We sell bedroom furniture to US families and have no wide clothes dresser in the range. We need an eight-drawer dresser, delivered assembled, at 3,000 a year.

1. Storage: six drawers for folded knitwear in stacks 110 mm high and two for small things 50 mm high. Each is at least 600 x 300 mm inside.
2. Size: at most 1,800 mm wide, 1,100 mm high and 510 mm deep, over the handles.
3. Mass: at most 95 kg, for two people to carry.
4. Load: 10 kg in every drawer and 50 kg on top. Drawer bottoms may sag 5 mm at most.
5. Use: drawers open at least 200 mm. With 5 kg inside, one hand must manage at no more than 50 N over the whole travel.
6. A drawer with 10 kg inside, pulled out at 0.5 m/s, must not fall out. Drawers must come out for cleaning without tools.
7. Looks: shut fronts lie flush with the case, with gaps of 5 mm at most.
8. Stability (ASTM F2057): with all drawers open and the rear raised 11 mm, the unanchored dresser must not tip under a 27.2 kg child on a top drawer. We want this with the drawers empty and also with 10 kg in each. A wall restraint must come with it.
9. Floors: it must stand firmly where the floor is hollow or crowned by 4 mm across its width. A sweeper 50 mm high must pass under the front.
10. Air: drawers must run from 30 to 70 % humidity.
11. Cost: 210 euros ex works.
12. Maker: our own furniture shop, which works wood and board. It can't laminate, and it has nobody to plane drawers to fit by hand.

The designer's answer:

## What the drawers ask of the case

The clothes set the heights. A deep drawer needs 110 mm for the stack, 24 mm for its floor and the space below it, and 32 mm for the rail and pad that carry it: 166 mm. A shallow one needs 106 mm. Eight in one column come to 6 x 166 + 2 x 106 = 1,208 mm, over the 1,100 mm limit before there is a top or a base. So there are two columns of four, a shallow row over three deep ones. The case is 1,626 mm wide and 991 mm high.

The hardest load is the child: 267 N on a front that stands 205 mm out. It tries to tip the dresser, and it levers the drawer up at the rear. The other severe case is the brisk pull. A 4.4 kg drawer with 10 kg inside at 0.5 m/s brings ½ x 14.4 x 0.5² = 1.8 J to its stop.

## Two timber frames instead of shelves

A board case with a shelf under each row is simple, but four shelves of 15 mm MDF weigh about 29 kg. Front and rear rails for the same four levels weigh about 7 kg. Shelves would take the dresser to some 109 kg, past the limit. I use two spruce frames, each with five rails 40 x 30 mm, two posts and a centre upright. The rails also give screws solid timber to bite in.

Rails and uprights cross in half-laps. The rear frame is turned round, so both uprights go on from outside. The front frame is painted black, so the gaps between the fronts read as dark lines.

The rails span 1,468 mm between the posts. With 820 N on the front frame, its five rails alone would sag about 7.5 mm (5FL³/384EI, with 164 N on each). That would make the gaps uneven and skew the drawers. A beech bearer under the lowest rails therefore carries a centre leg with a levelling foot. The leg stands 130 mm from the front, so about three quarters of its push goes to the front frame. The rear frame has the 9 mm back to stiffen it.

## A skin the shop can finish

The shop can't laminate, so the visible boards are MDF, painted pale grey. The top is 15 mm board, thickened to 30 mm along its edges by strips. A second full board would add 5 kg more than the strips do. An ABS band covers the joint along the front edge. Stiles 62 mm wide cover the front edges of the sides and most of each post, and a base rail closes the front from 65 to 117 mm above the floor.

## Running on three points

Bought steel slides run more easily, but eight pairs weigh on a 210 euro dresser. Wooden guides come from strip that the shop can profile itself. Each drawer has one beech guide of T-section under its middle and a slotted beech channel glued to its bottom.

The weight rests on plastic at three places: the drawer sides, with polyethylene slide tape under them, on two acetal pads at the front rail, and a moulded acetal stop on the guide at the rear. Three points can't rock. The channel has 0.5 mm of play on each side of the 30 mm guide head. From 30 to 70 % humidity the head may swell about 30 x 0.4 % x 7 = 0.8 mm, less than the 1 mm in all. If the cutting keeps within the 0.2 mm left, no drawer needs planing.

## Holding the drawer in, and letting it out

The channel runs on 38 mm behind the box and carries the stop in its forked tail. At full stroke the stop's hooks still hold 187 mm behind the pads' front edge. With the child, 10 kg and the drawer's own weight they take (267 x 216 + 98 x 31 + 43 x 88) / 187 = about 345 N.

A sprung pawl on the stop runs in a track in the guide and meets the track's round end at 205 mm. If rails, screws and stop together give 300 N/mm, the 1.8 J blow peaks at √(2 x 1.8 x 300,000) = about 1,040 N. On the pawl's 18 x 3.3 mm section that is 18 MPa. A finger through a hole in the drawer's back lifts the pawl, and the drawer comes out.

## Keeping it on its feet

An interlock that lets only one drawer open would help, but it has to link eight drawers in two columns. Two steel bars of 4 kg under the lowest rear rail need only two screws each. They stand 0.395 m behind the front glides and add 80 N x 0.395 m = 32 Nm.

The travel is 205 mm, little more than the brief asks. With 232 mm and bars of 3 kg, I estimate that 91 Nm would hold the empty dresser against 71 Nm from the child in the raised test. But 10 kg in every drawer would take away about 48 Nm, and the dresser would tip. The shorter travel gains 113 kg of drawers and contents x 9.81 x 0.027 m = 30 Nm and takes 7 Nm off the child, and the heavier bars gain 8 Nm. That leaves 91 - 48 + 30 + 8 = 81 Nm against 64. Without any bars it would be 49 Nm, and the full dresser would go over.

## Fronts and handles

Fronts are 746 mm wide and 223 or 155 mm high. Each shuts against the black frame, 15 mm behind the stiles' face, and so lies flush. Gaps are 3 mm at the stiles and 4 mm elsewhere. The aluminium pull lies on the front's top edge, 2 mm thick, and leaves 2 mm above it.

## How the shop makes it

Most boards are sawn to plain rectangles and drilled in jigs. Frame joints run right across the timber, so no corner needs squaring. Drawer boxes are 12 mm plywood, dovetailed at the front and rear with 0.2 mm of fit, over 3 mm MDF bottoms. Their sides are sawn 0.5 mm lower, to make room for the slide tape that is stuck under them. The slots in the fronts open downwards, so the cutter can enter.

A metalworking firm saws and drills the steel bars, and cuts the pulls, 24,000 a year, from one extruded section. An outside firm injection moulds the stops (24,000) and pads (48,000), which need draft and even walls. One pad serves left and right. Screws, dowels, staples, slide tape, glides, the foot with its insert and the wall straps are bought.

## Order of assembly

1. On the bench, pads and guides are screwed to a front and a rear rail, while nothing stands over the screws. This makes four levels.
2. The levels, then the top with its two rails, are lapped into the front upright. The rear upright and the posts follow.
3. The bearer with its leg, then the steel bars, go on from below.
4. Sides, base rail and stiles are dowelled and glued on, and the glides driven in.
5. The finished drawers are pushed in from the front until their pawls drop.
6. The back is stapled on last and holds the case square. The straps go on over it.

## Check against the brief

1. **Storage:** met. The boxes are 688 x 356 mm inside, and their walls stand 123 or 61 mm above the floor.
2. **Size:** met, at 1,626 x 991 x 458 mm with pulls and straps.
3. **Mass:** met, at about 87 kg, 8 of them ballast. With the 4 mm bottoms of point 4 and materials 5 % heavier, it would still stay under 94 of the 95 kg allowed.
4. **Load:** to be tested. The channel halves the bottom's span, and a strip estimate gives 3 mm of sag at first. Creep in the MDF can double that, past the 5 mm allowed, so the bottom must become 4 mm thick. The 12 mm floor pads press up to 8 MPa into the stiles' lower ends, near what MDF bears, so each stile needs a second pad.
5. **Travel and force:** travel is met, at 205 mm. The force is to be tested. It is highest on the lowest drawers at the stop, where the hand pulls with F some 218 mm above the pads. The hooks then take (49 x 31 + 43 x 88 + 218F) / 187 = 28 N + 1.17F, and the pads 92 N more. With a friction of 0.15 on the tape and 0.20 at the guide, F = 0.15 x (120 + 1.17F) + 0.20 x (28 + 1.17F), which gives about 40 N. Worn wax in place of the tape, at 0.20, would take 56 N. Fully out, a push at a front's corner also wedges from a friction of 187 / (2 x 373) = 0.25. Worn beech can reach that, so the guide's flanks need a plastic facing.
6. **Brisk pull and removal:** the blow is to be tested. There is no buffer, and the corners at the pawl's root may yield slightly, so a buffer or a thicker root must be drawn. The stop's two 3 mm screws take 520 N each in shear, and the test must show that they and the beech hold. Removal without tools is met.
7. **Looks:** met with the drawers centred. The widest gap is then 4 mm, but the side play of two neighbours can open it to the 5 mm allowed. To leave room for tolerance, the fronts must grow 1 mm wider on the same centres.
8. **Stability:** to be tested. With 10 kg in every drawer I estimate 81 Nm against 64. Empty, the shorter travel gains only 33 kg x 9.81 x 0.027 m = 9 Nm, which makes 91 + 9 + 8 = 108 Nm against 64. The two wall straps supplied must be fixed; their screws for the wall aren't in the model yet and must be added.
9. **Floors:** met. The foot moves 6.5 mm up and 5 mm down. A sweeper has 65 mm, except at the centre leg.
10. **Air:** to be tested. The play covers the estimated swelling, but if the shop can't cut to 0.2 mm, the slot must be wider.
11. **Cost:** not costed. Painted MDF, spruce frames, wooden guides and one pad for both hands serve it.
12. **Maker:** met. Nothing is laminated in the shop, and the running play replaces hand fitting.

## Next steps

1. Draw the changes named above, then tip-test a sample with the drawers empty and full.
2. Measure the pull on the lowest drawers with worn tape.
3. Test the loads, the brisk pull and the running from 30 to 70 % humidity, which points 4, 6 and 10 leave open.
4. Cost the dresser, with the tape and the steel bars, against the 210 euros.

Release waits for all four.

design.py (build123d, millimetres) builds the pieces and their assembly, and ends with product, the parts list, where each made piece names the folder of its shop programs. Its other words: bodies: what moves as one, the first standing still; joins: how the copies of a body hold; joints: a tree, each at 0 in the pose drawn; stops: copies that meet at the end of a range; order: each copy with the way it comes from, and how far; show: about six seconds of the product at work; limbs: a latch, tab or flap that bends as part of its piece; carries: the load of its use; yearly: how many are made in a year; spec: the ratings, loads, sizes and flows of such a product.

FILE: design.py
from collections import namedtuple
from math import cos, radians

from build123d import *

# Case
WIDTH, DEPTH, HEIGHT = 1626, 432, 991
BOARD, BAND_T = 15, 1
STILE_W, TOP_T = 62, 30
BASE_Z, BASE_H = 65, 52
GLIDE_D, GLIDE_H, GLIDE_INSET = 12, 2, 25
BACK_T, BACK_PLAY = 9, 1
SIDE_X, SIDE_D, SIDE_H = WIDTH / 2 - BOARD, DEPTH - BOARD, HEIGHT - GLIDE_H - BAND_T
STILE_X, STILE_H = WIDTH / 2 - STILE_W, HEIGHT - GLIDE_H
TOP_L, TOP_D, TOP_Z = WIDTH - 2 * TOP_T, DEPTH - BAND_T, HEIGHT - TOP_T
SIDE_Y, TOP_Y = BOARD + SIDE_D / 2, BAND_T + TOP_D / 2
STRIP_W = 56  # strips that thicken the top's edges
CROSS_L, CROSS_X = TOP_D - 2 * STRIP_W, (TOP_L - STRIP_W) / 2
STRIP_Y = (BAND_T + STRIP_W / 2, DEPTH - STRIP_W / 2)

# Drawer fronts, rows from the floor up
FRONT_W, DEEP_H, GAP, EDGE_R = 746, 223, 4, 1
COLUMN_X = (FRONT_W + GAP) / 2
FRONT_Z = [BASE_Z + BASE_H + GAP + row * (DEEP_H + GAP) for row in range(4)]
FRONT_H = [DEEP_H] * 3 + [TOP_Z - GAP - FRONT_Z[3]]
OPENED = [(0, 198), (0, 105), (193, 0), (105, 0)]  # left and right

# Front and rear frames
RAIL_H, UPRIGHT_W = 30, 32
FRAME_D, TENON_L, TENON_T, FIT = 40, 25, 15, 0.2
OPENING, POST_X = 2 * COLUMN_X - UPRIGHT_W, 2 * COLUMN_X - UPRIGHT_W / 2
POST_W, POST_H, RAIL_L = SIDE_X - POST_X, TOP_Z - BASE_Z, 2 * (POST_X + TENON_L)
FRONT_Y, REAR_Y = BOARD + FRAME_D / 2, DEPTH - BACK_T - FRAME_D / 2
MID_Y, SPAN = (FRONT_Y + REAR_Y) / 2, REAR_Y - FRONT_Y
RAIL_Z = [FRONT_Z[0] - 1 - RAIL_H] + [z - (GAP + RAIL_H) / 2 for z in FRONT_Z[1:]] + [TOP_Z - RAIL_H]  # undersides
UPRIGHT_H = TOP_Z - RAIL_Z[0]
CLEAT_W = 45  # corner cleats under the top
CLEAT_X = SIDE_X - CLEAT_W / 2
BEARER_W, BEARER_T, LEG_W, LEG_Z = 80, 20, 40, 18
BEARER_Z = RAIL_Z[0] - BEARER_T
BALLAST_L, BALLAST_T = 650, 20  # steel bars that outweigh a child on the open drawers (ASTM F2057)
FOOT_Y, FOOT_D, FOOT_H = 130, 34, 10
STUD_D, STUD_L, INSERT_D, INSERT_L, FLANGE_D, FLANGE_T = 8, 30, 10, 15, 20, 1.5  # M8 foot and flanged insert

# Fixings
DOWEL_D, DOWEL_L, DOWEL_IN = 8, 30, 9
SIDE_DOWEL_Z, STILE_DOWEL_Z = (200, 500, 840), (160, 460, 880)
STILE_DOWEL_X, BASE_DOWEL_X, LEG_DOWEL_X = 775, (-600, -200, 200, 600), (-10, 10)
BASE_DOWEL_Z = 103
TOP_SCREW_X, BEARER_SCREW_X, STRAP_X = (-620, -180, 180, 620), (-28, 28), (-480, 480)
BALLAST_SCREW_X = (-250, 250)
CLEAT_UP_X, CLEAT_UP_Y, CLEAT_SIDE_Y = 765, (-80, 80), (-120, 120)
SCREW_IN = 6  # guide and bearer screws stand this far inside the rails' centres
SCREW_Y = SPAN / 2 - SCREW_IN
TOP_RAIL_Z = TOP_Z - RAIL_H / 2
STRAP_W, STRAP_T, STRAP_L = 20, 2.5, 200
Screw = namedtuple("Screw", "d length pilot clearance")
CASE_SCREW, RAIL_SCREW, CHANNEL_SCREW = Screw(4, 55, 2.5, 4.5), Screw(4, 45, 2.5, 4.5), Screw(3, 45, 2, 3.2)
SHORT_SCREW, PULL_SCREW, THIN_SCREW = Screw(4, 40, 2.5, 4.5), Screw(3, 12, 2, 3.2), Screw(3, 20, 2, 3.2)

# Centre guide, channel and wear pad
GUIDE_W, GUIDE_H, HEAD_T, STEM_W, GUIDE_L = 30, 18, 10, 20, SPAN + FRAME_D - 4
TAPER_W, TAPER_L, TAPER_H = 8, 12, 3  # the guide's nose leads the drawer on
TRACK_W, TRACK_DEPTH = 20, 3.5  # groove for the stop's pawl
CHANNEL_W, CHANNEL_L, PLAY, STROKE = 64, 406, 0.5, 205  # the channel runs on behind the box
WEB_T, CLEAR = 4, 1  # its web and lips clear the guide, so that the drawer's weight runs on plastic only
FORK_W, FORK_L, FORK_R = 38, 62, 6  # its forked tail takes the stop
SLOT_W, FLANK_X = GUIDE_W + 2 * PLAY, [s * (CHANNEL_W + FORK_W) / 4 for s in (-1, 1)]
PAD_W, PAD_L, PAD_T, PAD_H, PAD_SCREW_X, DRAFT = 28, 38, 2, 12, 21, 1
PAD_X, RAMP_L = (OPENING - FIT) / 2, 3

# Drawer boxes: origin on the front's back face, at the underside of the slide tape
BOX_W, BOX_L, WALL, DEEP_BOX, LOW_BOX = 712, 368, 12, 147, 85
BOX_H = [DEEP_BOX] * 3 + [LOW_BOX]
BOX_Z = [z + RAIL_H + PAD_T for z in RAIL_Z[:4]]
BOTTOM_T, GROOVE, BLOCK_W, BLOCK_L, BLOCK_Y = 3, 6, 12, 50, (90, 270)
RIDE_Z = GUIDE_H - PAD_T
BOTTOM_Z = RIDE_Z + CLEAR + WEB_T
FLOOR_Z = BOTTOM_Z + BOTTOM_T
INNER_X, SIDE_L, BOX_BACK_Y = BOX_W / 2 - WALL, BOX_L - WALL, BOX_L - WALL / 2
TAPE_W, TAPE_T = 10, 0.5  # slide tape under the sides
DOVE_W, DOVE_L, DOVE_ANGLE, TAIL_PITCH, TAIL_Z = 12, 8, 14, 20, FLOOR_Z + 11
DOVE_SEAT = 0.8  # slots and sockets end so far short, so that their round ends seat on the dovetails' corners
TAIL_T, TAIL_R, MOUTH_W = 7, 2, 13  # the sockets' chamfered mouths clear the tails' round roots
BOTTOM_STAPLE_X, BACK_STAPLE_X = (-290, -140, 140, 290), (-560, -250, 250, 560)
POST_STAPLE_Z = (130, 400, 650, 900)

# Pull
PULL_L, PULL_OUT, PULL_T, LIP_W, LIP_H, PULL_R = 310, 23, 2, 6, 8, 3
TAB_T, TAB_H, TAB_SCREW_X, TAB_SCREW_Z = 2.5, 27, (-120, 0, 120), 12  # rear flange
SEAT_R = 5

# Stop: a shoe round the guide's head, with a spring pawl that a finger lifts through the drawer's back
# Its bridge and pawl take the blow of a loaded drawer that is run out briskly.
STOP_L, STOP_T, STOP_SCREW_Y, BRIDGE_L, HOOK_Y, RAMP_H = 36, 3.3, -21, 18, -7, 2.5
PAWL_W, PAWL_L, PAWL_ANGLE, LEVER_W, LEVER_H, ROOT_R = 18, 40, 4.5, 16, 46, 1
FINGER_D, FINGER_Z = 22, 50
HOOK_Z, STOP_H = RIDE_Z - HEAD_T - PLAY, BOTTOM_Z + STOP_T
SHOULDER_Y = BOARD + CHANNEL_L - BRIDGE_L - PAWL_L - STROKE - MID_Y

HANDS = (-1, 1)  # left and right
X, Y, Z = Vector(1, 0, 0), Vector(0, 1, 0), Vector(0, 0, 1)
MIN, MID, MAX = Align.MIN, Align.CENTER, Align.MAX
STAND = (MID, MID, MIN)
Bore = namedtuple("Bore", "at into d depth sink", defaults=[0])


def pilots(points, into, screw, passed):
    """For screws that have already passed through so much."""
    return [Bore(p, into, screw.pilot, screw.length - passed + 0.5) for p in points]


def clearances(points, into, screw, depth, sunk=True):
    return [Bore(p, into, screw.clearance, depth, 2 * screw.d if sunk else 0) for p in points]


def sockets(points, into, depth):
    return [Bore(p, into, DOWEL_D, depth + 0.5) for p in points]


def drill(holes):
    for hole in holes:
        with Locations(Plane(hole.at, z_dir=-hole.into)):
            if hole.sink:
                CounterSinkHole(hole.d / 2, hole.sink / 2, hole.depth, 90)
            else:
                Hole(hole.d / 2, hole.depth)


def board(size, holes=()):
    """A sawn and drilled piece, standing on the middle of its underside."""
    with BuildPart() as part:
        Box(*size, align=STAND)
        drill(holes)
    return part.part


SIDE = (BOARD, SIDE_D, SIDE_H)


def side_holes(hand):
    x = -hand * BOARD / 2
    return (sockets([(x, y - SIDE_Y, z - GLIDE_H) for y in (FRONT_Y, REAR_Y) for z in SIDE_DOWEL_Z], hand * X, DOWEL_IN)
            + pilots([(x, TOP_Y + y - SIDE_Y, TOP_RAIL_Z - GLIDE_H) for y in CLEAT_SIDE_Y], hand * X, CASE_SCREW, CLEAT_W))


def make_side(hand):
    return board(SIDE, side_holes(hand))


LIPPING = (TOP_T - BOARD, SIDE_D, TOP_T - BAND_T)
SIDE_BAND, TOP_BAND = (TOP_T, SIDE_D, BAND_T), (TOP_L, BAND_T, TOP_T)


def make_lipping():
    return board(LIPPING)


def make_side_band():
    return board(SIDE_BAND)


def make_top_band():
    return board(TOP_BAND)


TOP = (TOP_L, TOP_D, BOARD)
TOP_HOLES = pilots([(x, y - TOP_Y, 0) for x in TOP_SCREW_X for y in STRIP_Y]
                   + [(s * CLEAT_UP_X, y, 0) for s in HANDS for y in CLEAT_UP_Y], Z, CASE_SCREW, RAIL_H + BOARD)
LONG_STRIP, CROSS_STRIP = (TOP_L, STRIP_W, BOARD), (STRIP_W, CROSS_L, BOARD)
LONG_STRIP_HOLES = [Bore((x, 0, 0), Z, CASE_SCREW.pilot, BOARD) for x in TOP_SCREW_X]
CROSS_STRIP_HOLES = [Bore((CLEAT_UP_X - CROSS_X, y, 0), Z, CASE_SCREW.pilot, BOARD) for y in CLEAT_UP_Y]


def make_top():
    return board(TOP, TOP_HOLES)


def make_long_strip():
    return board(LONG_STRIP, LONG_STRIP_HOLES)


def make_cross_strip():
    return board(CROSS_STRIP, CROSS_STRIP_HOLES)


CLEAT = (CLEAT_W, CROSS_L, RAIL_H)
CLEAT_HOLES = (clearances([(CLEAT_UP_X - CLEAT_X, y, 0) for y in CLEAT_UP_Y], Z, CASE_SCREW, RAIL_H)
               + clearances([(-CLEAT_W / 2, y, RAIL_H / 2) for y in CLEAT_SIDE_Y], X, CASE_SCREW, CLEAT_W))


def make_cleat():
    return board(CLEAT, CLEAT_HOLES)


STILE, NOTCH_W = (STILE_W, BOARD, STILE_H), TOP_L / 2 - STILE_X


def stile_holes(hand):
    x = hand * (STILE_DOWEL_X - STILE_X - STILE_W / 2)
    return sockets([(x, BOARD / 2, z - GLIDE_H) for z in STILE_DOWEL_Z], -Y, DOWEL_IN)


def make_stile(hand):
    with BuildPart() as stile:
        Box(*STILE, align=STAND)
        with Locations((hand * (NOTCH_W - STILE_W) / 2, 0, STILE_H - TOP_T)):  # notch for the top
            Box(NOTCH_W, BOARD, TOP_T, align=STAND, mode=Mode.SUBTRACT)
        drill(stile_holes(hand))
    return stile.part


BASE_RAIL = (2 * STILE_X, BOARD, BASE_H)
BASE_RAIL_HOLES = sockets([(x, BOARD / 2, BASE_DOWEL_Z - BASE_Z) for x in BASE_DOWEL_X], -Y, DOWEL_IN)


def make_base_rail():
    return board(BASE_RAIL, BASE_RAIL_HOLES)


BACK = (2 * (SIDE_X - BACK_PLAY), BACK_T, POST_H - BACK_PLAY)
BACK_HOLES = clearances([(x, BACK_T / 2, TOP_RAIL_Z - BASE_Z) for x in STRAP_X], -Y, RAIL_SCREW, BACK_T, sunk=False)


def make_back():
    return board(BACK, BACK_HOLES)


POST = (POST_W, FRAME_D, POST_H)


def post_holes(hand, front):
    x = hand * (STILE_DOWEL_X - POST_X - POST_W / 2)
    to_side = sockets([(hand * POST_W / 2, 0, z - BASE_Z) for z in SIDE_DOWEL_Z], -hand * X, DOWEL_L - DOWEL_IN)
    to_stile = sockets([(x, -FRAME_D / 2, z - BASE_Z) for z in STILE_DOWEL_Z], Y, DOWEL_L - DOWEL_IN)
    return to_side + to_stile if front else to_side


def make_post(hand, front):
    with BuildPart() as post:
        Box(*POST, align=STAND)
        with Locations([(hand * (TENON_L - POST_W) / 2, 0, z - BASE_Z) for z in RAIL_Z]):  # open mortises
            Box(TENON_L, FRAME_D, TENON_T, align=STAND, mode=Mode.SUBTRACT)
        drill(post_holes(hand, front))
    return post.part


UPRIGHT = (UPRIGHT_W, FRAME_D, UPRIGHT_H)


def make_upright():
    with BuildPart() as upright:
        Box(*UPRIGHT, align=STAND)
        with Locations([(0, 0, z - RAIL_Z[0]) for z in RAIL_Z]):  # cross laps
            Box(UPRIGHT_W, FRAME_D / 2, RAIL_H + FIT, align=(MID, MIN, MIN), mode=Mode.SUBTRACT)
    return upright.part


RAIL = (RAIL_L, FRAME_D, RAIL_H)
COLUMNS = [hand * COLUMN_X for hand in HANDS]
# The rear rails and upright stand turned round, so that both uprights go on from outside.
FRONT_RAIL_HOLES = (pilots([(x, SCREW_IN, RAIL_H) for x in COLUMNS], -Z, SHORT_SCREW, GUIDE_H)
                    + pilots([(x + s * (PAD_X - PAD_SCREW_X), 0, RAIL_H) for x in COLUMNS for s in HANDS], -Z, THIN_SCREW, PAD_T))
REAR_RAIL_HOLES = pilots([(x, SCREW_IN, RAIL_H) for x in COLUMNS], -Z, SHORT_SCREW, GUIDE_H - TRACK_DEPTH)
BEARER_PILOTS = pilots([(x, SCREW_IN, 0) for x in BEARER_SCREW_X], Z, RAIL_SCREW, BEARER_T)
FRONT_BOTTOM_HOLES = (FRONT_RAIL_HOLES + BEARER_PILOTS
                      + sockets([(x, -FRAME_D / 2, BASE_DOWEL_Z - RAIL_Z[0]) for x in BASE_DOWEL_X], Y, DOWEL_L - DOWEL_IN))
REAR_BOTTOM_HOLES = (REAR_RAIL_HOLES + BEARER_PILOTS
                     + pilots([(x + s, 0, 0) for x in COLUMNS for s in BALLAST_SCREW_X], Z, SHORT_SCREW, BALLAST_T))
FRONT_TOP_HOLES = clearances([(x, STRIP_Y[0] - FRONT_Y, 0) for x in TOP_SCREW_X], Z, CASE_SCREW, RAIL_H)
REAR_TOP_HOLES = (clearances([(x, REAR_Y - STRIP_Y[1], 0) for x in TOP_SCREW_X], Z, CASE_SCREW, RAIL_H)
                  + pilots([(x, -FRAME_D / 2, RAIL_H / 2) for x in STRAP_X], Y, RAIL_SCREW, BACK_T + STRAP_T))


def make_rail(holes):
    with BuildPart() as rail:
        Box(*RAIL, align=STAND)
        with Locations((0, 0, TENON_T - FIT)), GridLocations(RAIL_L - TENON_L, 0, 2, 1):  # barefaced tenons
            Box(TENON_L, FRAME_D, RAIL_H, align=STAND, mode=Mode.SUBTRACT)
        Box(UPRIGHT_W + FIT, FRAME_D / 2, RAIL_H, align=(MID, MAX, MIN), mode=Mode.SUBTRACT)  # cross lap
        drill(holes)
    return rail.part


BEARER, LEG = (BEARER_W, SPAN + FRAME_D, BEARER_T), (LEG_W, LEG_W, BEARER_Z - LEG_Z)
BEARER_HOLES = (clearances([(x, y, 0) for x in BEARER_SCREW_X for y in (-SCREW_Y, SCREW_Y)], Z, RAIL_SCREW, BEARER_T)
                + sockets([(x, FOOT_Y - MID_Y, 0) for x in LEG_DOWEL_X], Z, DOWEL_L / 2))
LEG_HOLES = (sockets([(x, 0, BEARER_Z - LEG_Z) for x in LEG_DOWEL_X], -Z, DOWEL_L / 2)
             + [Bore((0, 0, 0), Z, INSERT_D, STUD_L)])


def make_bearer():
    return board(BEARER, BEARER_HOLES)


def make_leg():
    return board(LEG, LEG_HOLES)


BALLAST = (BALLAST_L, FRAME_D, BALLAST_T)
BALLAST_HOLES = clearances([(x, 0, 0) for x in BALLAST_SCREW_X], Z, SHORT_SCREW, BALLAST_T)


def make_ballast():
    return board(BALLAST, BALLAST_HOLES)


GUIDE = (GUIDE_W, GUIDE_L, GUIDE_H)
GUIDE_HOLES = clearances([(0, -SCREW_Y, GUIDE_H), (0, SCREW_Y, GUIDE_H - TRACK_DEPTH)], -Z, SHORT_SCREW, GUIDE_H)


def make_guide():
    with BuildPart() as guide:
        with BuildSketch() as plan:
            Rectangle(GUIDE_W, GUIDE_L)
            nose = plan.edges().sort_by(Axis.Y)[0]
            chamfer(nose.vertices(), TAPER_W, TAPER_L, reference=nose)
        extrude(amount=GUIDE_H)
        chamfer(guide.edges().group_by(Axis.Y)[0].sort_by(Axis.Z)[-1], TAPER_H)
        with GridLocations(STEM_W + GUIDE_W, 0, 2, 1):  # rebates under the head
            Box(GUIDE_W, GUIDE_L, GUIDE_H - HEAD_T, align=STAND, mode=Mode.SUBTRACT)
        with BuildSketch(Plane.XY.offset(GUIDE_H)), Locations((0, SHOULDER_Y + GUIDE_L / 2)):  # the track's front end stops the drawer
            SlotOverall(GUIDE_L, TRACK_W, rotation=90)
        extrude(amount=-TRACK_DEPTH, mode=Mode.SUBTRACT)
        drill(GUIDE_HOLES)
    return guide.part


CHANNEL = (CHANNEL_W, CHANNEL_L, BOTTOM_Z)
CHANNEL_HOLES = (clearances([(x, BOX_BACK_Y - CHANNEL_L / 2, 0) for x in FLANK_X], Z, CHANNEL_SCREW, BOTTOM_Z)
                 + pilots([(x, CHANNEL_L / 2 + STOP_SCREW_Y, BOTTOM_Z) for x in FLANK_X], -Z, THIN_SCREW, STOP_T))


def make_channel():
    with BuildPart() as channel:
        Box(*CHANNEL, align=STAND)
        with BuildSketch(Plane.XZ), Locations((0, RIDE_Z + CLEAR)):  # T-slot; its lips catch when the front is lifted
            Rectangle(SLOT_W, HEAD_T + 2 * CLEAR, align=(MID, MAX))
            Rectangle(STEM_W + 2 * CLEAR, RIDE_Z + CLEAR, align=(MID, MAX))
        extrude(amount=CHANNEL_L / 2, both=True, mode=Mode.SUBTRACT)
        with BuildSketch(), Locations((0, CHANNEL_L / 2)):  # fork
            RectangleRounded(FORK_W, 2 * FORK_L, FORK_R)
        extrude(amount=BOTTOM_Z, mode=Mode.SUBTRACT)
        drill(CHANNEL_HOLES)
    return channel.part


def make_pad():
    """Ramped at both ends, so that one pad serves left and right."""
    with BuildPart() as pad:
        Box(PAD_W, PAD_L, PAD_T, align=(MIN, MID, MIN))
        top = pad.faces().sort_by(Axis.Z)[-1]
        chamfer(top.edges().filter_by(Axis.X), RAMP_L, PAD_T - PLAY, reference=top)
        with BuildSketch(Plane.XY.offset(PAD_T)) as upstand:  # keeps the box off the frame
            Rectangle(PAD_T, PAD_L - 2 * RAMP_L, align=(MIN, MID))
            face = upstand.edges().sort_by(Axis.X)[-1]
            chamfer(face.vertices(), RAMP_L, PAD_T / 2, reference=face)
        extrude(amount=PAD_H - PAD_T, taper=DRAFT)
        drill(clearances([(PAD_SCREW_X, 0, PAD_T)], -Z, THIN_SCREW, PAD_T))
    return pad.part


def front_size(row):
    return FRONT_W, BOARD, FRONT_H[row]


def front_holes(row):
    return pilots([(x, BOARD / 2 - TAB_T, FRONT_H[row] - TAB_SCREW_Z) for x in TAB_SCREW_X], -Y, PULL_SCREW, TAB_T)


def make_front(row):
    height, box_z = FRONT_H[row], BOX_Z[row] - FRONT_Z[row]
    back = Plane.XZ.offset(-BOARD / 2)
    with BuildPart() as front:
        Box(*front_size(row), align=STAND)
        fillet(front.faces().sort_by(Axis.Y)[0].edges(), EDGE_R)
        with BuildSketch(back.offset(DOVE_L)), GridLocations(BOX_W - WALL, 0, 2, 1):  # sliding dovetails, open below
            SlotCenterToCenter(2 * (box_z + BOX_H[row] - DOVE_SEAT), DOVE_W, rotation=90)
        extrude(amount=-DOVE_L, taper=DOVE_ANGLE, mode=Mode.SUBTRACT)
        with BuildSketch(back), Locations((0, box_z + BOTTOM_Z)):  # groove for the bottom
            Rectangle(BOX_W - WALL, BOTTOM_T + FIT, align=(MID, MIN))
        extrude(amount=GROOVE, mode=Mode.SUBTRACT)
        with BuildSketch(back), Locations((0, height)):  # seat for the pull's rear flange
            RectangleRounded(PULL_L + 2 * PLAY, 2 * (TAB_H + SEAT_R), SEAT_R)
        extrude(amount=TAB_T, mode=Mode.SUBTRACT)
        drill(front_holes(row))
    return front.part


def tail_heights(height):
    return range(TAIL_Z, height, TAIL_PITCH)

def make_box_side(hand, height):
    """Origin under the middle of the front shoulder."""
    with BuildPart() as side:
        with BuildSketch(Plane.YZ) as outline:
            Rectangle(SIDE_L, height, align=(MIN, MIN))
            with Locations([(SIDE_L + DOVE_L, z) for z in tail_heights(height)]):  # half-blind tails
                Trapezoid(DOVE_W - FIT, DOVE_L, 90 - DOVE_ANGLE, rotation=90, align=(MID, MIN))
            fillet(outline.vertices().group_by(Axis.X)[1].sort_by(Axis.Y)[1:-1], TAIL_R)
        extrude(amount=WALL / 2, both=True)
        with Locations((-hand * TAIL_T, SIDE_L, 0)):  # rebate on the tails' inner face
            Box(WALL, DOVE_L, height, align=(MID, MIN, MIN), mode=Mode.SUBTRACT)
        with BuildSketch(), Locations((0, -DOVE_L)):  # sliding dovetail
            Trapezoid(DOVE_W - FIT, DOVE_L, 90 - DOVE_ANGLE, align=(MID, MIN))
        extrude(amount=height)
        with Locations((hand * (GROOVE - WALL) / 2, 0, BOTTOM_Z)):  # groove for the bottom
            Box(GROOVE, 2 * BOX_L, BOTTOM_T + FIT, align=STAND, mode=Mode.SUBTRACT)
        Box(WALL, 2 * BOX_L, TAPE_T, align=STAND, mode=Mode.SUBTRACT)  # room for the slide tape
    return side.part


BOX_BACK_HOLES = (pilots([(x, 0, 0) for x in FLANK_X], Z, CHANNEL_SCREW, FLOOR_Z)
                  + [Bore((0, -WALL / 2, FINGER_Z - FLOOR_Z), Y, FINGER_D, WALL)])

def make_box_back(height):
    with BuildPart() as back:
        Box(BOX_W, WALL, height - FLOOR_Z, align=STAND)
        places = [(s * BOX_W / 2, z - FLOOR_Z) for s in HANDS for z in tail_heights(height)]
        with BuildSketch(Plane.XZ.offset(WALL / 2 - DOVE_L)), Locations(places):  # sockets for the tails
            SlotCenterToCenter(2 * (TAIL_T - DOVE_SEAT), DOVE_W)
        extrude(amount=DOVE_L, taper=DOVE_ANGLE, mode=Mode.SUBTRACT)
        with BuildSketch(Plane.XZ.offset(WALL / 2)), Locations(places):  # their mouths
            SlotCenterToCenter(2 * (TAIL_T - DOVE_SEAT), MOUTH_W)
        extrude(amount=-DOVE_L / 2, taper=45, mode=Mode.SUBTRACT)
        drill(BOX_BACK_HOLES)
    return back.part


BOTTOM = (2 * (INNER_X + GROOVE - PLAY), BOX_L + GROOVE, BOTTOM_T)
BOTTOM_Y = (BOX_L - GROOVE) / 2
BOTTOM_HOLES = clearances([(x, BOX_BACK_Y - BOTTOM_Y, 0) for x in FLANK_X], Z, CHANNEL_SCREW, BOTTOM_T, sunk=False)
BLOCK = (BLOCK_W, BLOCK_L, BLOCK_W)


def make_bottom():
    return board(BOTTOM, BOTTOM_HOLES)


def make_block():
    return board(BLOCK)


TAPE = (TAPE_W, SIDE_L - 2 * PLAY, TAPE_T)


def make_tape():
    return board(TAPE)


PULL_HOLES = clearances([(x, 0, -TAB_SCREW_Z) for x in TAB_SCREW_X], -Y, PULL_SCREW, TAB_T)
NOSE_Y = -BOARD - PULL_OUT


def pull_section():
    """Origin on the rear top edge of the drawer front."""
    with BuildSketch() as section:
        Polygon((0, PULL_T), (NOSE_Y, PULL_T), (NOSE_Y, PULL_T - LIP_H), (NOSE_Y + LIP_W, PULL_T - LIP_H),
                (NOSE_Y + LIP_W, 0), (-TAB_T, 0), (-TAB_T, -TAB_H), (0, -TAB_H), align=None)
        fillet(section.vertices().filter_by(lambda v: (v.X, v.Y) != (-TAB_T, 0)), 0.6)
    return section.sketch


def make_pull():
    with BuildPart() as pull:
        with BuildSketch(Plane.YZ):
            add(pull_section())
        extrude(amount=PULL_L / 2, both=True)
        with BuildSketch(), Locations((0, NOSE_Y)):  # rounded front corners
            RectangleRounded(PULL_L, -2 * NOSE_Y, PULL_R, align=(MID, MIN))
        extrude(amount=TAB_H, both=True, mode=Mode.INTERSECT)
        drill(PULL_HOLES)
    return pull.part


STOP_HOLES = clearances([(x, STOP_SCREW_Y, STOP_H) for x in FLANK_X], -Z, THIN_SCREW, STOP_T)


def shoe_room():
    """A recess over the bridge, and a slot down to the hooks each side of the pawl, whose round end blends pawl, bridge and cheek."""
    gap = (SLOT_W - PAWL_W) / 2
    with BuildPart() as room:
        with BuildSketch(Plane.XY.offset(RIDE_Z + STOP_T)), Locations((0, -STOP_T)):
            RectangleRounded(SLOT_W, STOP_L, gap / 2, align=(MID, MAX))
        extrude(amount=STOP_H, taper=-DRAFT / 2)
        fillet(room.edges().group_by(Axis.Z)[0], ROOT_R)
        with BuildSketch(Plane.XY.offset(HOOK_Z)), Locations((0, -BRIDGE_L - PAWL_L / 2)), GridLocations(PAWL_W + gap, 0, 2, 1):
            SlotCenterToCenter(PAWL_L, gap, rotation=90)
        extrude(amount=STOP_H, taper=-DRAFT / 2)
    return room.part


def tunnel():
    """For the guide's head, between the bridge and the hooks and their ramps. It widens to the rear, the way its slide draws."""
    with BuildPart() as room:
        with BuildSketch(Plane.YZ):
            Polygon((0, 0), (0, RIDE_Z + RAMP_H), (-RAMP_L, RIDE_Z), (-BRIDGE_L, RIDE_Z), (-BRIDGE_L, HOOK_Z),
                    (HOOK_Y - RAMP_L, HOOK_Z), (HOOK_Y, HOOK_Z - RAMP_H), (HOOK_Y, 0), align=None)
        extrude(amount=CHANNEL_W, both=True)
        with BuildSketch(Plane.XZ.offset(BRIDGE_L)):
            Rectangle(SLOT_W + FIT, 2 * STOP_H)
        extrude(amount=-STOP_L, taper=-DRAFT / 2, mode=Mode.INTERSECT)
    return room.part


def pawl_plan():
    """The pawl's underside, which slopes from the bridge down into the guide's track. Its tip has the radius of the track's end."""
    with BuildSketch(Plane((0, -BRIDGE_L, RIDE_Z)).rotated((PAWL_ANGLE, 0, 0))) as plan:
        SlotOverall(2 * PAWL_L / cos(radians(PAWL_ANGLE)), TRACK_W, rotation=90)
        split(bisect_by=Plane.XZ)
    return plan.sketch


def make_stop():
    """Origin on the lower edge of the channel's rear end."""
    seat = Plane.XY.offset(BOTTOM_Z)
    with BuildPart() as stop:
        with BuildSketch(seat):  # cheeks, with hooks under the guide's head and a bridge that rides on it
            Rectangle(FORK_W - FIT, STOP_L, align=(MID, MAX))
        extrude(amount=BOTTOM_Z - HOOK_Z + STOP_T, dir=-Z, taper=DRAFT / 2)
        with BuildSketch(seat):  # flanges, which lie on the channel's fork
            Rectangle(CHANNEL_W, STOP_L, align=(MID, MAX))
        extrude(amount=STOP_T)
        Box(STEM_W + 2 * PLAY, STOP_L, HOOK_Z, align=(MID, MAX, MIN), mode=Mode.SUBTRACT)
        with Locations((0, -BRIDGE_L)):  # open ahead of the bridge
            Box(STEM_W + 2 * PLAY, STOP_L, STOP_H, align=(MID, MAX, MIN), mode=Mode.SUBTRACT)
        extrude(pawl_plan(), STOP_T, dir=Z)
        add([shoe_room(), tunnel()], mode=Mode.SUBTRACT)
        with BuildSketch(Plane.XY.offset(RIDE_Z)), Locations((0, -STOP_L)):  # release lever
            Rectangle(LEVER_W, STOP_T, align=(MID, MIN))
        extrude(amount=LEVER_H, taper=DRAFT / 2)
        fillet(stop.edges(Select.NEW).filter_by(Axis.X), ROOT_R)
        drill(STOP_HOLES)
    return stop.part


def make_screw(size):
    d, length = size.d, size.length
    with BuildPart() as screw:
        with BuildSketch(Plane.XZ):
            Polygon((0, 0), (0, -length), (d / 2, 1.2 * d - length), (d / 2, -d / 2), (d, 0), align=None)
        revolve(axis=Axis.Z)
    return screw.part


def make_dowel():
    """Drawn with room for the glue."""
    with BuildPart() as dowel:
        Cylinder(DOWEL_D / 2 - 0.03, DOWEL_L)
        chamfer(dowel.edges().filter_by(GeomType.CIRCLE), 1)
    return dowel.part


def make_staple(crown=10, leg=25, wire=1):
    with BuildPart() as staple:
        Box(crown, wire, wire, align=STAND)
        with GridLocations(crown - wire, 0, 2, 1):
            Box(wire, wire, leg, align=(MID, MID, MAX))
    return staple.part


def make_glide():
    with BuildPart() as glide:
        Cylinder(GLIDE_D / 2, GLIDE_H, align=STAND)
        fillet(glide.edges().sort_by(Axis.Z)[0], 1)
        Cylinder(0.8, 16, align=STAND)
    return glide.part


def make_insert():
    with BuildPart() as insert:
        Cylinder(INSERT_D / 2, INSERT_L, align=STAND)
        Cylinder(FLANGE_D / 2, FLANGE_T, align=(MID, MID, MAX))
        Hole(STUD_D / 2)
    return insert.part


def make_foot():
    with BuildPart() as foot:
        with BuildSketch(Plane.XZ):
            Polygon((0, 0), (FOOT_D / 2 - 4, 0), (FOOT_D / 2 - 2, FOOT_H / 2), (FOOT_D / 2, FOOT_H / 2),
                    (FOOT_D / 2, FOOT_H), (0, FOOT_H), align=None)
        revolve(axis=Axis.Z)
        Cylinder(STUD_D / 2, FOOT_H + STUD_L, align=STAND)
    return foot.part


def make_strap():
    with BuildPart() as strap:
        with BuildSketch(Plane.XZ), Locations((0, (STRAP_W - STRAP_L) / 2)):
            SlotOverall(STRAP_L, STRAP_W, rotation=90)
        extrude(amount=-STRAP_T)
        drill(clearances([(0, STRAP_T, z) for z in (0, STRAP_W - STRAP_L)], -Y, RAIL_SCREW, STRAP_T))
    return strap.part


def driven(at, into):
    """The place of a screw, staple or dowel that goes in along a direction."""
    return Plane(at, x_dir=Y if into.X else X, z_dir=-into).location


TURNED = {-1: Rot(Z=180), 1: Rot(Z=0)}
GLIDES = [(STILE_X + STILE_W / 2, BOARD / 2), (SIDE_X + BOARD / 2, DEPTH - GLIDE_INSET)]
CELLS = [(row, hand) for row in range(4) for hand in HANDS]
DRAWERS = [Pos(hand * COLUMN_X, BOARD - OPENED[row][hand > 0], BOX_Z[row]) for row, hand in CELLS]
FRONTS = [place * Pos(0, -BOARD / 2, FRONT_Z[row] - BOX_Z[row]) for place, (row, _) in zip(DRAWERS, CELLS)]
PULLS = [place * Pos(0, BOARD / 2, FRONT_H[row]) for place, (row, _) in zip(FRONTS, CELLS)]
STOPS = [place * Pos(0, CHANNEL_L) for place in DRAWERS]
GUIDES = [Pos(hand * COLUMN_X, MID_Y, RAIL_Z[row] + RAIL_H) for row, hand in CELLS]
PADS = [place * Pos(s * PAD_X, -SPAN / 2) * TURNED[-s] for place in GUIDES for s in HANDS]
BALLASTS = [Pos(x, REAR_Y, RAIL_Z[0] - BALLAST_T) for x in COLUMNS]
CLEATS = [Pos(hand * CLEAT_X, TOP_Y, TOP_Z - RAIL_H) * TURNED[hand] for hand in HANDS]
BACK_STAPLES = ([(x, DEPTH, z + RAIL_H / 2) for z in RAIL_Z for x in BACK_STAPLE_X]
                + [(hand * (POST_X + POST_W / 2), DEPTH, z) for hand in HANDS for z in POST_STAPLE_Z])

if __name__ == "__main__":
    upright, rear_post, cleat = make_upright(), make_post(1, False), make_cleat()
    front_rail, rear_rail = make_rail(FRONT_RAIL_HOLES), make_rail(REAR_RAIL_HOLES)
    lipping, side_band, long_strip, cross_strip = make_lipping(), make_side_band(), make_long_strip(), make_cross_strip()
    guide, pad, channel, stop = make_guide(), make_pad(), make_channel(), make_stop()
    bottom, block, pull, ballast = make_bottom(), make_block(), make_pull(), make_ballast()
    bottom_front, middle_front, top_front = make_front(0), make_front(1), make_front(3)
    deep_left, deep_right, deep_back = make_box_side(-1, DEEP_BOX), make_box_side(1, DEEP_BOX), make_box_back(DEEP_BOX)
    low_left, low_right, low_back = make_box_side(-1, LOW_BOX), make_box_side(1, LOW_BOX), make_box_back(LOW_BOX)
    case_screw, rail_screw, channel_screw = map(make_screw, (CASE_SCREW, RAIL_SCREW, CHANNEL_SCREW))
    short_screw, pull_screw, thin_screw = map(make_screw, (SHORT_SCREW, PULL_SCREW, THIN_SCREW))
    dowel, staple, glide, strap, tape = make_dowel(), make_staple(), make_glide(), make_strap(), make_tape()
    left, right, rear = Pos(X=-INNER_X - WALL / 2), Pos(X=INNER_X + WALL / 2), Pos(0, BOX_BACK_Y, FLOOR_Z)
    post_x, sunk = POST_X + POST_W / 2, DOWEL_L / 2 - DOWEL_IN
    assembly = Compound(children=[
        Pos(0, FRONT_Y, RAIL_Z[0]) * upright,  # Front upright-1
        Pos(0, FRONT_Y, RAIL_Z[0]) * make_rail(FRONT_BOTTOM_HOLES),  # Front bottom rail-1
        *[Pos(0, FRONT_Y, z) * front_rail for z in RAIL_Z[1:4]],  # Front rail
        Pos(0, FRONT_Y, RAIL_Z[4]) * make_rail(FRONT_TOP_HOLES),  # Front top rail-1
        Pos(-post_x, FRONT_Y, BASE_Z) * make_post(-1, True),  # Left post-1
        Pos(post_x, FRONT_Y, BASE_Z) * make_post(1, True),  # Right post-1
        Pos(0, REAR_Y, RAIL_Z[0]) * TURNED[-1] * upright,  # Rear upright-1
        Pos(0, REAR_Y, RAIL_Z[0]) * TURNED[-1] * make_rail(REAR_BOTTOM_HOLES),  # Rear bottom rail-1
        *[Pos(0, REAR_Y, z) * TURNED[-1] * rear_rail for z in RAIL_Z[1:4]],  # Rear rail
        Pos(0, REAR_Y, RAIL_Z[4]) * TURNED[-1] * make_rail(REAR_TOP_HOLES),  # Rear top rail-1
        *[Pos(hand * post_x, REAR_Y, BASE_Z) * TURNED[hand] * rear_post for hand in HANDS],  # Rear post
        Pos(0, MID_Y, BEARER_Z) * make_bearer(),  # Bearer-1
        Pos(0, FOOT_Y, LEG_Z) * make_leg(),  # Leg-1
        Pos(0, FOOT_Y, LEG_Z) * make_insert(),  # Insert-1
        Pos(0, FOOT_Y, 0) * make_foot(),  # Foot-1
        *[place * ballast for place in BALLASTS],  # Ballast
        *[place * guide for place in GUIDES],  # Guide
        *[place * pad for place in PADS],  # Wear pad
        Pos(0, TOP_Y, TOP_Z + BOARD) * make_top(),  # Top-1
        *[Pos(0, y, TOP_Z) * long_strip for y in STRIP_Y],  # Long strip
        *[Pos(hand * CROSS_X, TOP_Y, TOP_Z) * TURNED[hand] * cross_strip for hand in HANDS],  # Cross strip
        Pos(0, BAND_T / 2, TOP_Z) * make_top_band(),  # Top band-1
        *[place * cleat for place in CLEATS],  # Cleat
        Pos(-SIDE_X - BOARD / 2, SIDE_Y, GLIDE_H) * make_side(-1),  # Left side-1
        Pos(SIDE_X + BOARD / 2, SIDE_Y, GLIDE_H) * make_side(1),  # Right side-1
        *[Pos(hand * (SIDE_X + TOP_L / 2) / 2, SIDE_Y, TOP_Z) * lipping for hand in HANDS],  # Lipping
        *[Pos(hand * (WIDTH - TOP_T) / 2, SIDE_Y, HEIGHT - BAND_T) * side_band for hand in HANDS],  # Side band
        Pos(-STILE_X - STILE_W / 2, BOARD / 2, GLIDE_H) * make_stile(-1),  # Left stile-1
        Pos(STILE_X + STILE_W / 2, BOARD / 2, GLIDE_H) * make_stile(1),  # Right stile-1
        Pos(0, BOARD / 2, BASE_Z) * make_base_rail(),  # Base rail-1
        Pos(0, DEPTH - BACK_T / 2, BASE_Z) * make_back(),  # Back-1
        *[Pos(hand * x, y) * glide for x, y in GLIDES for hand in HANDS],  # Glide
        *[Pos(x, DEPTH, TOP_RAIL_Z) * strap for x in STRAP_X],  # Wall strap
        *[place * bottom_front for place in FRONTS[:2]],  # Bottom front
        *[place * middle_front for place in FRONTS[2:6]],  # Middle front
        *[place * top_front for place in FRONTS[6:]],  # Top front
        *[place * left * deep_left for place in DRAWERS[:6]],  # Deep left side
        *[place * right * deep_right for place in DRAWERS[:6]],  # Deep right side
        *[place * rear * deep_back for place in DRAWERS[:6]],  # Deep back
        *[place * left * low_left for place in DRAWERS[6:]],  # Low left side
        *[place * right * low_right for place in DRAWERS[6:]],  # Low right side
        *[place * rear * low_back for place in DRAWERS[6:]],  # Low back
        *[place * Pos(0, BOTTOM_Y, BOTTOM_Z) * bottom for place in DRAWERS],  # Drawer bottom
        *[place * Pos(0, CHANNEL_L / 2) * channel for place in DRAWERS],  # Channel
        *[place * Pos(s * (INNER_X - BLOCK_W / 2), y, BOTTOM_Z - BLOCK_W) * block for place in DRAWERS for s in HANDS for y in BLOCK_Y],  # Glue block
        *[place * Pos(s * (INNER_X + WALL / 2), SIDE_L / 2) * tape for place in DRAWERS for s in HANDS],  # Slide tape
        *[place * pull for place in PULLS],  # Pull
        *[place * stop for place in STOPS],  # Stop
        *[place * driven(h.at, h.into) * pull_screw for place in PULLS for h in PULL_HOLES],  # Pull screw
        *[place * driven(h.at, h.into) * thin_screw for place in STOPS for h in STOP_HOLES],  # Stop screw
        *[place * driven(h.at, h.into) * short_screw for h in GUIDE_HOLES for place in GUIDES],  # Guide screw
        *[place * driven(h.at, h.into) * short_screw for place in BALLASTS for h in BALLAST_HOLES],  # Ballast screw
        *[place * driven((x, BOX_BACK_Y, 0), Z) * channel_screw for place in DRAWERS for x in FLANK_X],  # Channel screw
        *[place * Pos(PAD_SCREW_X, 0, PAD_T) * thin_screw for place in PADS],  # Pad screw
        *[driven((x, y, RAIL_Z[4]), Z) * case_screw for y in STRIP_Y for x in TOP_SCREW_X],  # Top screw
        *[place * driven(h.at, h.into) * case_screw for place in CLEATS for h in CLEAT_HOLES],  # Cleat screw
        *[driven((x, MID_Y + s * SCREW_Y, BEARER_Z), Z) * rail_screw for s in HANDS for x in BEARER_SCREW_X],  # Bearer screw
        *[driven((x, DEPTH + STRAP_T, TOP_RAIL_Z), -Y) * rail_screw for x in STRAP_X],  # Strap screw
        *[driven((hand * (SIDE_X - sunk), y, z), X) * dowel for hand in HANDS for y in (FRONT_Y, REAR_Y) for z in SIDE_DOWEL_Z],  # Side dowel
        *[driven((hand * STILE_DOWEL_X, BOARD + sunk, z), Y) * dowel for hand in HANDS for z in STILE_DOWEL_Z],  # Stile dowel
        *[driven((x, BOARD + sunk, BASE_DOWEL_Z), Y) * dowel for x in BASE_DOWEL_X],  # Base dowel
        *[Pos(x, FOOT_Y, BEARER_Z) * dowel for x in LEG_DOWEL_X],  # Leg dowel
        *[driven(at, -Y) * staple for at in BACK_STAPLES],  # Back staple
        *[place * driven((x, BOX_BACK_Y, BOTTOM_Z), Z) * staple for place in DRAWERS for x in BOTTOM_STAPLE_X],  # Bottom staple
    ])

def copies(name, count, group=0):
    """The names of one group of a piece's copies."""
    return [f"{name}-{group * count + n + 1}" for n in range(count)]


def put(names, way, travel=60):
    return {"put": names, "from": list(way), "travel": travel}


def glued(names, *others):
    return [[name, other, "glue"] for name in names for other in others]


def rails(side):
    return [f"{side} bottom rail-1", *copies(f"{side} rail", 3), f"{side} top rail-1"]


def level(row):
    """The rails, guides and pads under one row of drawers, screwed together on the bench."""
    return {"group": f"level {row + 1}", "steps": [
        {"put": [rails("Front")[row]]}, put(copies("Wear pad", 4, row), Z), put(copies("Pad screw", 4, row), Z),
        put(copies("Guide", 2, row), Z), put(copies("Guide screw", 2, row), Z),
        put([rails("Rear")[row]], -Z), put(copies("Guide screw", 2, 4 + row), Z)]}

def drawer(n):
    """The name, copies, joins, steps, joint, stops and pawl of one drawer."""
    row, hand = CELLS[n]
    name, opened = f"{'right' if hand > 0 else 'left'} drawer {4 - row}", OPENED[row][hand > 0]
    front = (copies("Bottom front", 2) + copies("Middle front", 4) + copies("Top front", 2))[n]
    left, right, back = [f"Deep {p}-{n + 1}" if row < 3 else f"Low {p}-{n - 5}" for p in ("left side", "right side", "back")]
    bottom, channel, pull, stop, guide = [f"{p}-{n + 1}" for p in ("Drawer bottom", "Channel", "Pull", "Stop", "Guide")]
    blocks, tapes, pawl = copies("Glue block", 4, n), copies("Slide tape", 2, n), "pawl of " + name
    runner = [{"put": [channel]}, put([stop], Z), put(copies("Stop screw", 2, n), Z)]
    box = [{"put": [back]}, put([left], -X), put([right], X), put([front], Z, 250), put([bottom], Y, 400),
           put(copies("Bottom staple", 4, n), -Z), put(blocks, -Z), put(tapes, -Z), put([pull], Z), put(copies("Pull screw", 3, n), Y)]
    screws = put(copies("Channel screw", 2, n), -Z)
    return {"name": name, "copies": [c for step in [*box, *runner, screws] for c in step["put"]],
            "joins": glued([left, right], front, back) + glued([back, channel, *blocks], bottom) + glued(blocks[:2], left) + glued(blocks[2:], right)
            + glued(tapes[:1], left) + glued(tapes[1:], right),
            "order": [{"group": name, "steps": [*box, {"group": channel + " with stop", "steps": runner}, put([f"@{channel} with stop"], -Z, 80), screws]},
                      put(["@" + name], -Y, 450)],
            "joint": {"name": name, "type": "slide", "on": "case", "moves": name, "at": [hand * COLUMN_X, FRONT_Y, BOX_Z[row] + RIDE_Z],
                      "axis": [0, -1, 0], "range": [-opened, STROKE - opened]},
            "stops": [{"joint": name, "at": -opened, "between": [front, "Front upright-1"]},
                      {"joint": name, "at": STROKE - opened, "between": [pawl, guide]}],
            "pawl": {"name": pawl, "of": stop, "at": list(STOPS[n].position + (0, -BRIDGE_L, RIDE_Z + STOP_T / 2)), "axis": [-1, 0, 0],
                     "range": [0, PAWL_ANGLE + 1], "box": [[-STEM_W / 2, -FORK_L, HOOK_Z], [STEM_W / 2, -BRIDGE_L, RIDE_Z + LEVER_H + 1]]}}


def made(material, finish, *names):
    return {name: {"folder": name.lower().replace(" ", "_"), "material": material, "finish": finish} for name in names}


def bought(what, *names, **more):
    return {name: {"bought": what, **more} for name in names}


FOIL, BLACK = "#d3d4ce paint", "#1d1e21 paint"
FRAME_WOOD, HARDWOOD = "spruce", "beech"
ALL_DRAWERS = [drawer(n) for n in range(8)]
SHUT = {d["name"]: d["joint"]["range"][0] for d in ALL_DRAWERS}
OUT = {d["name"]: d["joint"]["range"][1] for d in ALL_DRAWERS}
STRIPS = copies("Long strip", 2) + copies("Cross strip", 2)
WOOD = "WOOD {}x{}".format
M8 = {"d": STUD_D, "pitch": 1.25}

product = {
    "name": "Eight-drawer dresser",
    "yearly": 3000,
    "pieces": {
        **made("MDF", FOIL, "Left side", "Right side", "Top", "Left stile", "Right stile", "Base rail", "Bottom front", "Middle front", "Top front"),
        **made("MDF", "MDF", "Lipping", "Long strip", "Cross strip"),
        **made("MDF", "walnut", "Back"),  # bought faced with brown paper
        **made("MDF", "ash", "Drawer bottom"),  # bought faced with wood-grain paper
        **made("ABS", "#d3d4ce plastic", "Top band", "Side band"),
        **made(FRAME_WOOD, BLACK, "Front upright", "Front bottom rail", "Front rail", "Front top rail", "Left post", "Right post"),
        **made(FRAME_WOOD, FRAME_WOOD, "Rear upright", "Rear bottom rail", "Rear rail", "Rear top rail", "Rear post", "Cleat", "Glue block"),
        **made(HARDWOOD, HARDWOOD, "Bearer", "Leg"),
        **made(HARDWOOD, "waxed " + HARDWOOD, "Guide", "Channel"),  # waxed on the running faces
        **made("mild steel S235", BLACK, "Ballast"),
        **made("plywood", "ash", "Deep left side", "Deep right side", "Low left side", "Low right side", "Deep back", "Low back"),
        **made("aluminium 6063-T6", "polished aluminium", "Pull"),
        **made("acetal (POM)", "black plastic", "Stop", "Wear pad"),
        **bought(WOOD(*PULL_SCREW), "Pull screw"),
        **bought(WOOD(*THIN_SCREW), "Pad screw", "Stop screw"),
        **bought(WOOD(*CHANNEL_SCREW), "Channel screw"),
        **bought(WOOD(*CASE_SCREW), "Top screw", "Cleat screw"),
        **bought(WOOD(*RAIL_SCREW), "Bearer screw", "Strap screw"),
        **bought(WOOD(*SHORT_SCREW), "Guide screw", "Ballast screw"),
        **bought("beech dowel 8 x 30", "Side dowel", "Stile dowel", "Base dowel", "Leg dowel", material="beech", finish="beech", grams=1),
        **bought("staple 10 x 25", "Back staple", "Bottom staple", material="mild steel S235", finish="zinc steel", grams=0.5),
        **bought("self-adhesive polyethylene slide tape 10 x 0.5, cut to 355", "Slide tape", material="polyethylene (UHMW-PE)", finish="#f2f2ee plastic", grams=1.7),
        # The glide is a nylon pad on a steel nail, and the foot a plastic pad on a steel stud
        **bought("nail-on floor glide 12 x 2", "Glide", material="PA6", finish="#d3d4ce plastic", grams=1),
        # The straps hang as shipped; in use their free eyes are screwed to wall studs
        **bought("nylon anti-tip strap 20 x 200", "Wall strap", material="PA6", finish="black plastic", grams=11),
        **bought("knurled drive-in insert with flange M8 x 15", "Insert", material="mild steel S235", finish="zinc steel", grams=7, threads=[
            {"male": False, **M8, "from": [0, 0, -FLANGE_T], "to": [0, 0, INSERT_L]}]),
        **bought("levelling foot M8 x 30, pad 34", "Foot", material="mild steel S235", finish="black plastic", grams=24, threads=[
            {"male": True, **M8, "from": [0, 0, FOOT_H], "to": [0, 0, FOOT_H + STUD_L]}]),
    },
    "bodies": {"case": [], "foot": ["Foot-1"], **{d["name"]: d["copies"] for d in ALL_DRAWERS}},
    "joins": [
        *glued(rails("Front"), "Front upright-1", "Left post-1", "Right post-1"), *glued(rails("Rear"), "Rear upright-1", *copies("Rear post", 2)),
        *[join for d in ALL_DRAWERS for join in d["joins"]],
        *glued(STRIPS + ["Top band-1"], "Top-1"), *glued(["Top band-1"], "Long strip-1"),
        *glued(["Side band-1"], "Lipping-1"), *glued(["Side band-2"], "Lipping-2"),
        *glued(["Lipping-1", "Side band-1", "Left post-1", "Rear post-1", "Left stile-1"], "Left side-1"),
        *glued(["Lipping-2", "Side band-2", "Right post-1", "Rear post-2", "Right stile-1"], "Right side-1"),
        *glued(copies("Side dowel", 3, 0), "Left side-1", "Left post-1"), *glued(copies("Side dowel", 3, 1), "Left side-1", "Rear post-1"),
        *glued(copies("Side dowel", 3, 2), "Right side-1", "Right post-1"), *glued(copies("Side dowel", 3, 3), "Right side-1", "Rear post-2"),
        *glued(copies("Stile dowel", 3, 0) + ["Left post-1"], "Left stile-1"), *glued(copies("Stile dowel", 3, 0), "Left post-1"),
        *glued(copies("Stile dowel", 3, 1) + ["Right post-1"], "Right stile-1"), *glued(copies("Stile dowel", 3, 1), "Right post-1"),
        *glued(copies("Base dowel", 4) + ["Base rail-1"], "Front bottom rail-1"), *glued(copies("Base dowel", 4), "Base rail-1"),
        *glued(copies("Leg dowel", 2) + ["Leg-1"], "Bearer-1"), *glued(copies("Leg dowel", 2), "Leg-1"),
        ["Insert-1", "Leg-1", "press"],  # its knurl stands 0.3 proud and bites into the bore, but is drawn plain
    ],
    "joints": [*[d["joint"] for d in ALL_DRAWERS],
               # On a hollow floor the foot also screws 5 further out than drawn
               {"name": "levelling", "type": "screw", "on": "case", "moves": "foot", "at": [0, FOOT_Y, 0], "axis": [0, 0, 1],
                "pitch": M8["pitch"], "range": [0, 360 * (LEG_Z - FLANGE_T - FOOT_H) / M8["pitch"]]}],
    "stops": [stop for d in ALL_DRAWERS for stop in d["stops"]],
    "limbs": [d["pawl"] for d in ALL_DRAWERS],
    "order": [
        {"put": ["Front upright-1"]}, *[step for row in range(4) for step in (level(row), put([f"@level {row + 1}"], Y))],
        {"group": "top", "steps": [{"put": ["Top-1"]}, put(STRIPS[:2], -Z), put(STRIPS[2:], -Z), put(["Top band-1"], -Y), put(copies("Cleat", 2), -Z),
                                   put(copies("Cleat screw", 2, 0) + copies("Cleat screw", 2, 2), -Z),
                                   put(["Front top rail-1", "Rear top rail-1"], -Z), put(copies("Top screw", 8), -Z)]},
        put(["@top"], Y), put(["Rear upright-1"], Y), put(["Left post-1", "Rear post-1"], -X), put(["Right post-1", "Rear post-2"], X),
        {"group": "bearer", "steps": [{"put": ["Leg-1"]}, put(["Insert-1"], -Z), put(["Foot-1"], -Z), put(copies("Leg dowel", 2), Z), put(["Bearer-1"], Z)]},
        put(["@bearer"], -Z), put(copies("Bearer screw", 4), -Z), put(copies("Ballast", 2), -Z), put(copies("Ballast screw", 4), -Z),
        *[step for n, (side, way) in enumerate([("Left", -X), ("Right", X)]) for step in (
            put(copies("Side dowel", 6, n), way),
            {"group": side, "steps": [{"put": [f"{side} side-1"]}, put([f"Lipping-{n + 1}"], -way), put([f"Side band-{n + 1}"], Z)]},
            put(["@" + side], way), put(copies("Cleat screw", 2, 2 * n + 1), -way))],
        put(copies("Stile dowel", 6) + copies("Base dowel", 4), -Y), put(["Base rail-1"], -Y), put(["Left stile-1", "Right stile-1"], -Y),
        put(copies("Glide", 4), -Z), *[step for d in ALL_DRAWERS for step in d["order"]],
        put(["Back-1"], Y), put(copies("Back staple", len(BACK_STAPLES)), Y), put(copies("Wall strap", 2), Y), put(copies("Strap screw", 2), Y),
    ],
    "show": [{"move": SHUT, "seconds": 1.5},
             {"move": {name: OUT[name] for name in ("right drawer 1", "left drawer 3")}, "seconds": 1.2},
             {"move": {**SHUT, **{name: OUT[name] for name in ("right drawer 2", "left drawer 4")}}, "seconds": 1.5},
             {"move": {name: 0 for name in SHUT}, "seconds": 1.8}],
    "carries": [{"on": ["Top-1"], "newtons": 500}, {"on": copies("Drawer bottom", 8), "newtons": 8 * 100}],
    "spec": {"size": [WIDTH, None, HEIGHT], "grams": 87400,
             "loads": [{"joint": "left drawer 2", "newtons": 200},  # a hard pull against the stop
                       {"on": "Middle front-3", "newtons": 267, "way": [0, 0, -1]}]},  # a child's weight on an open drawer
}
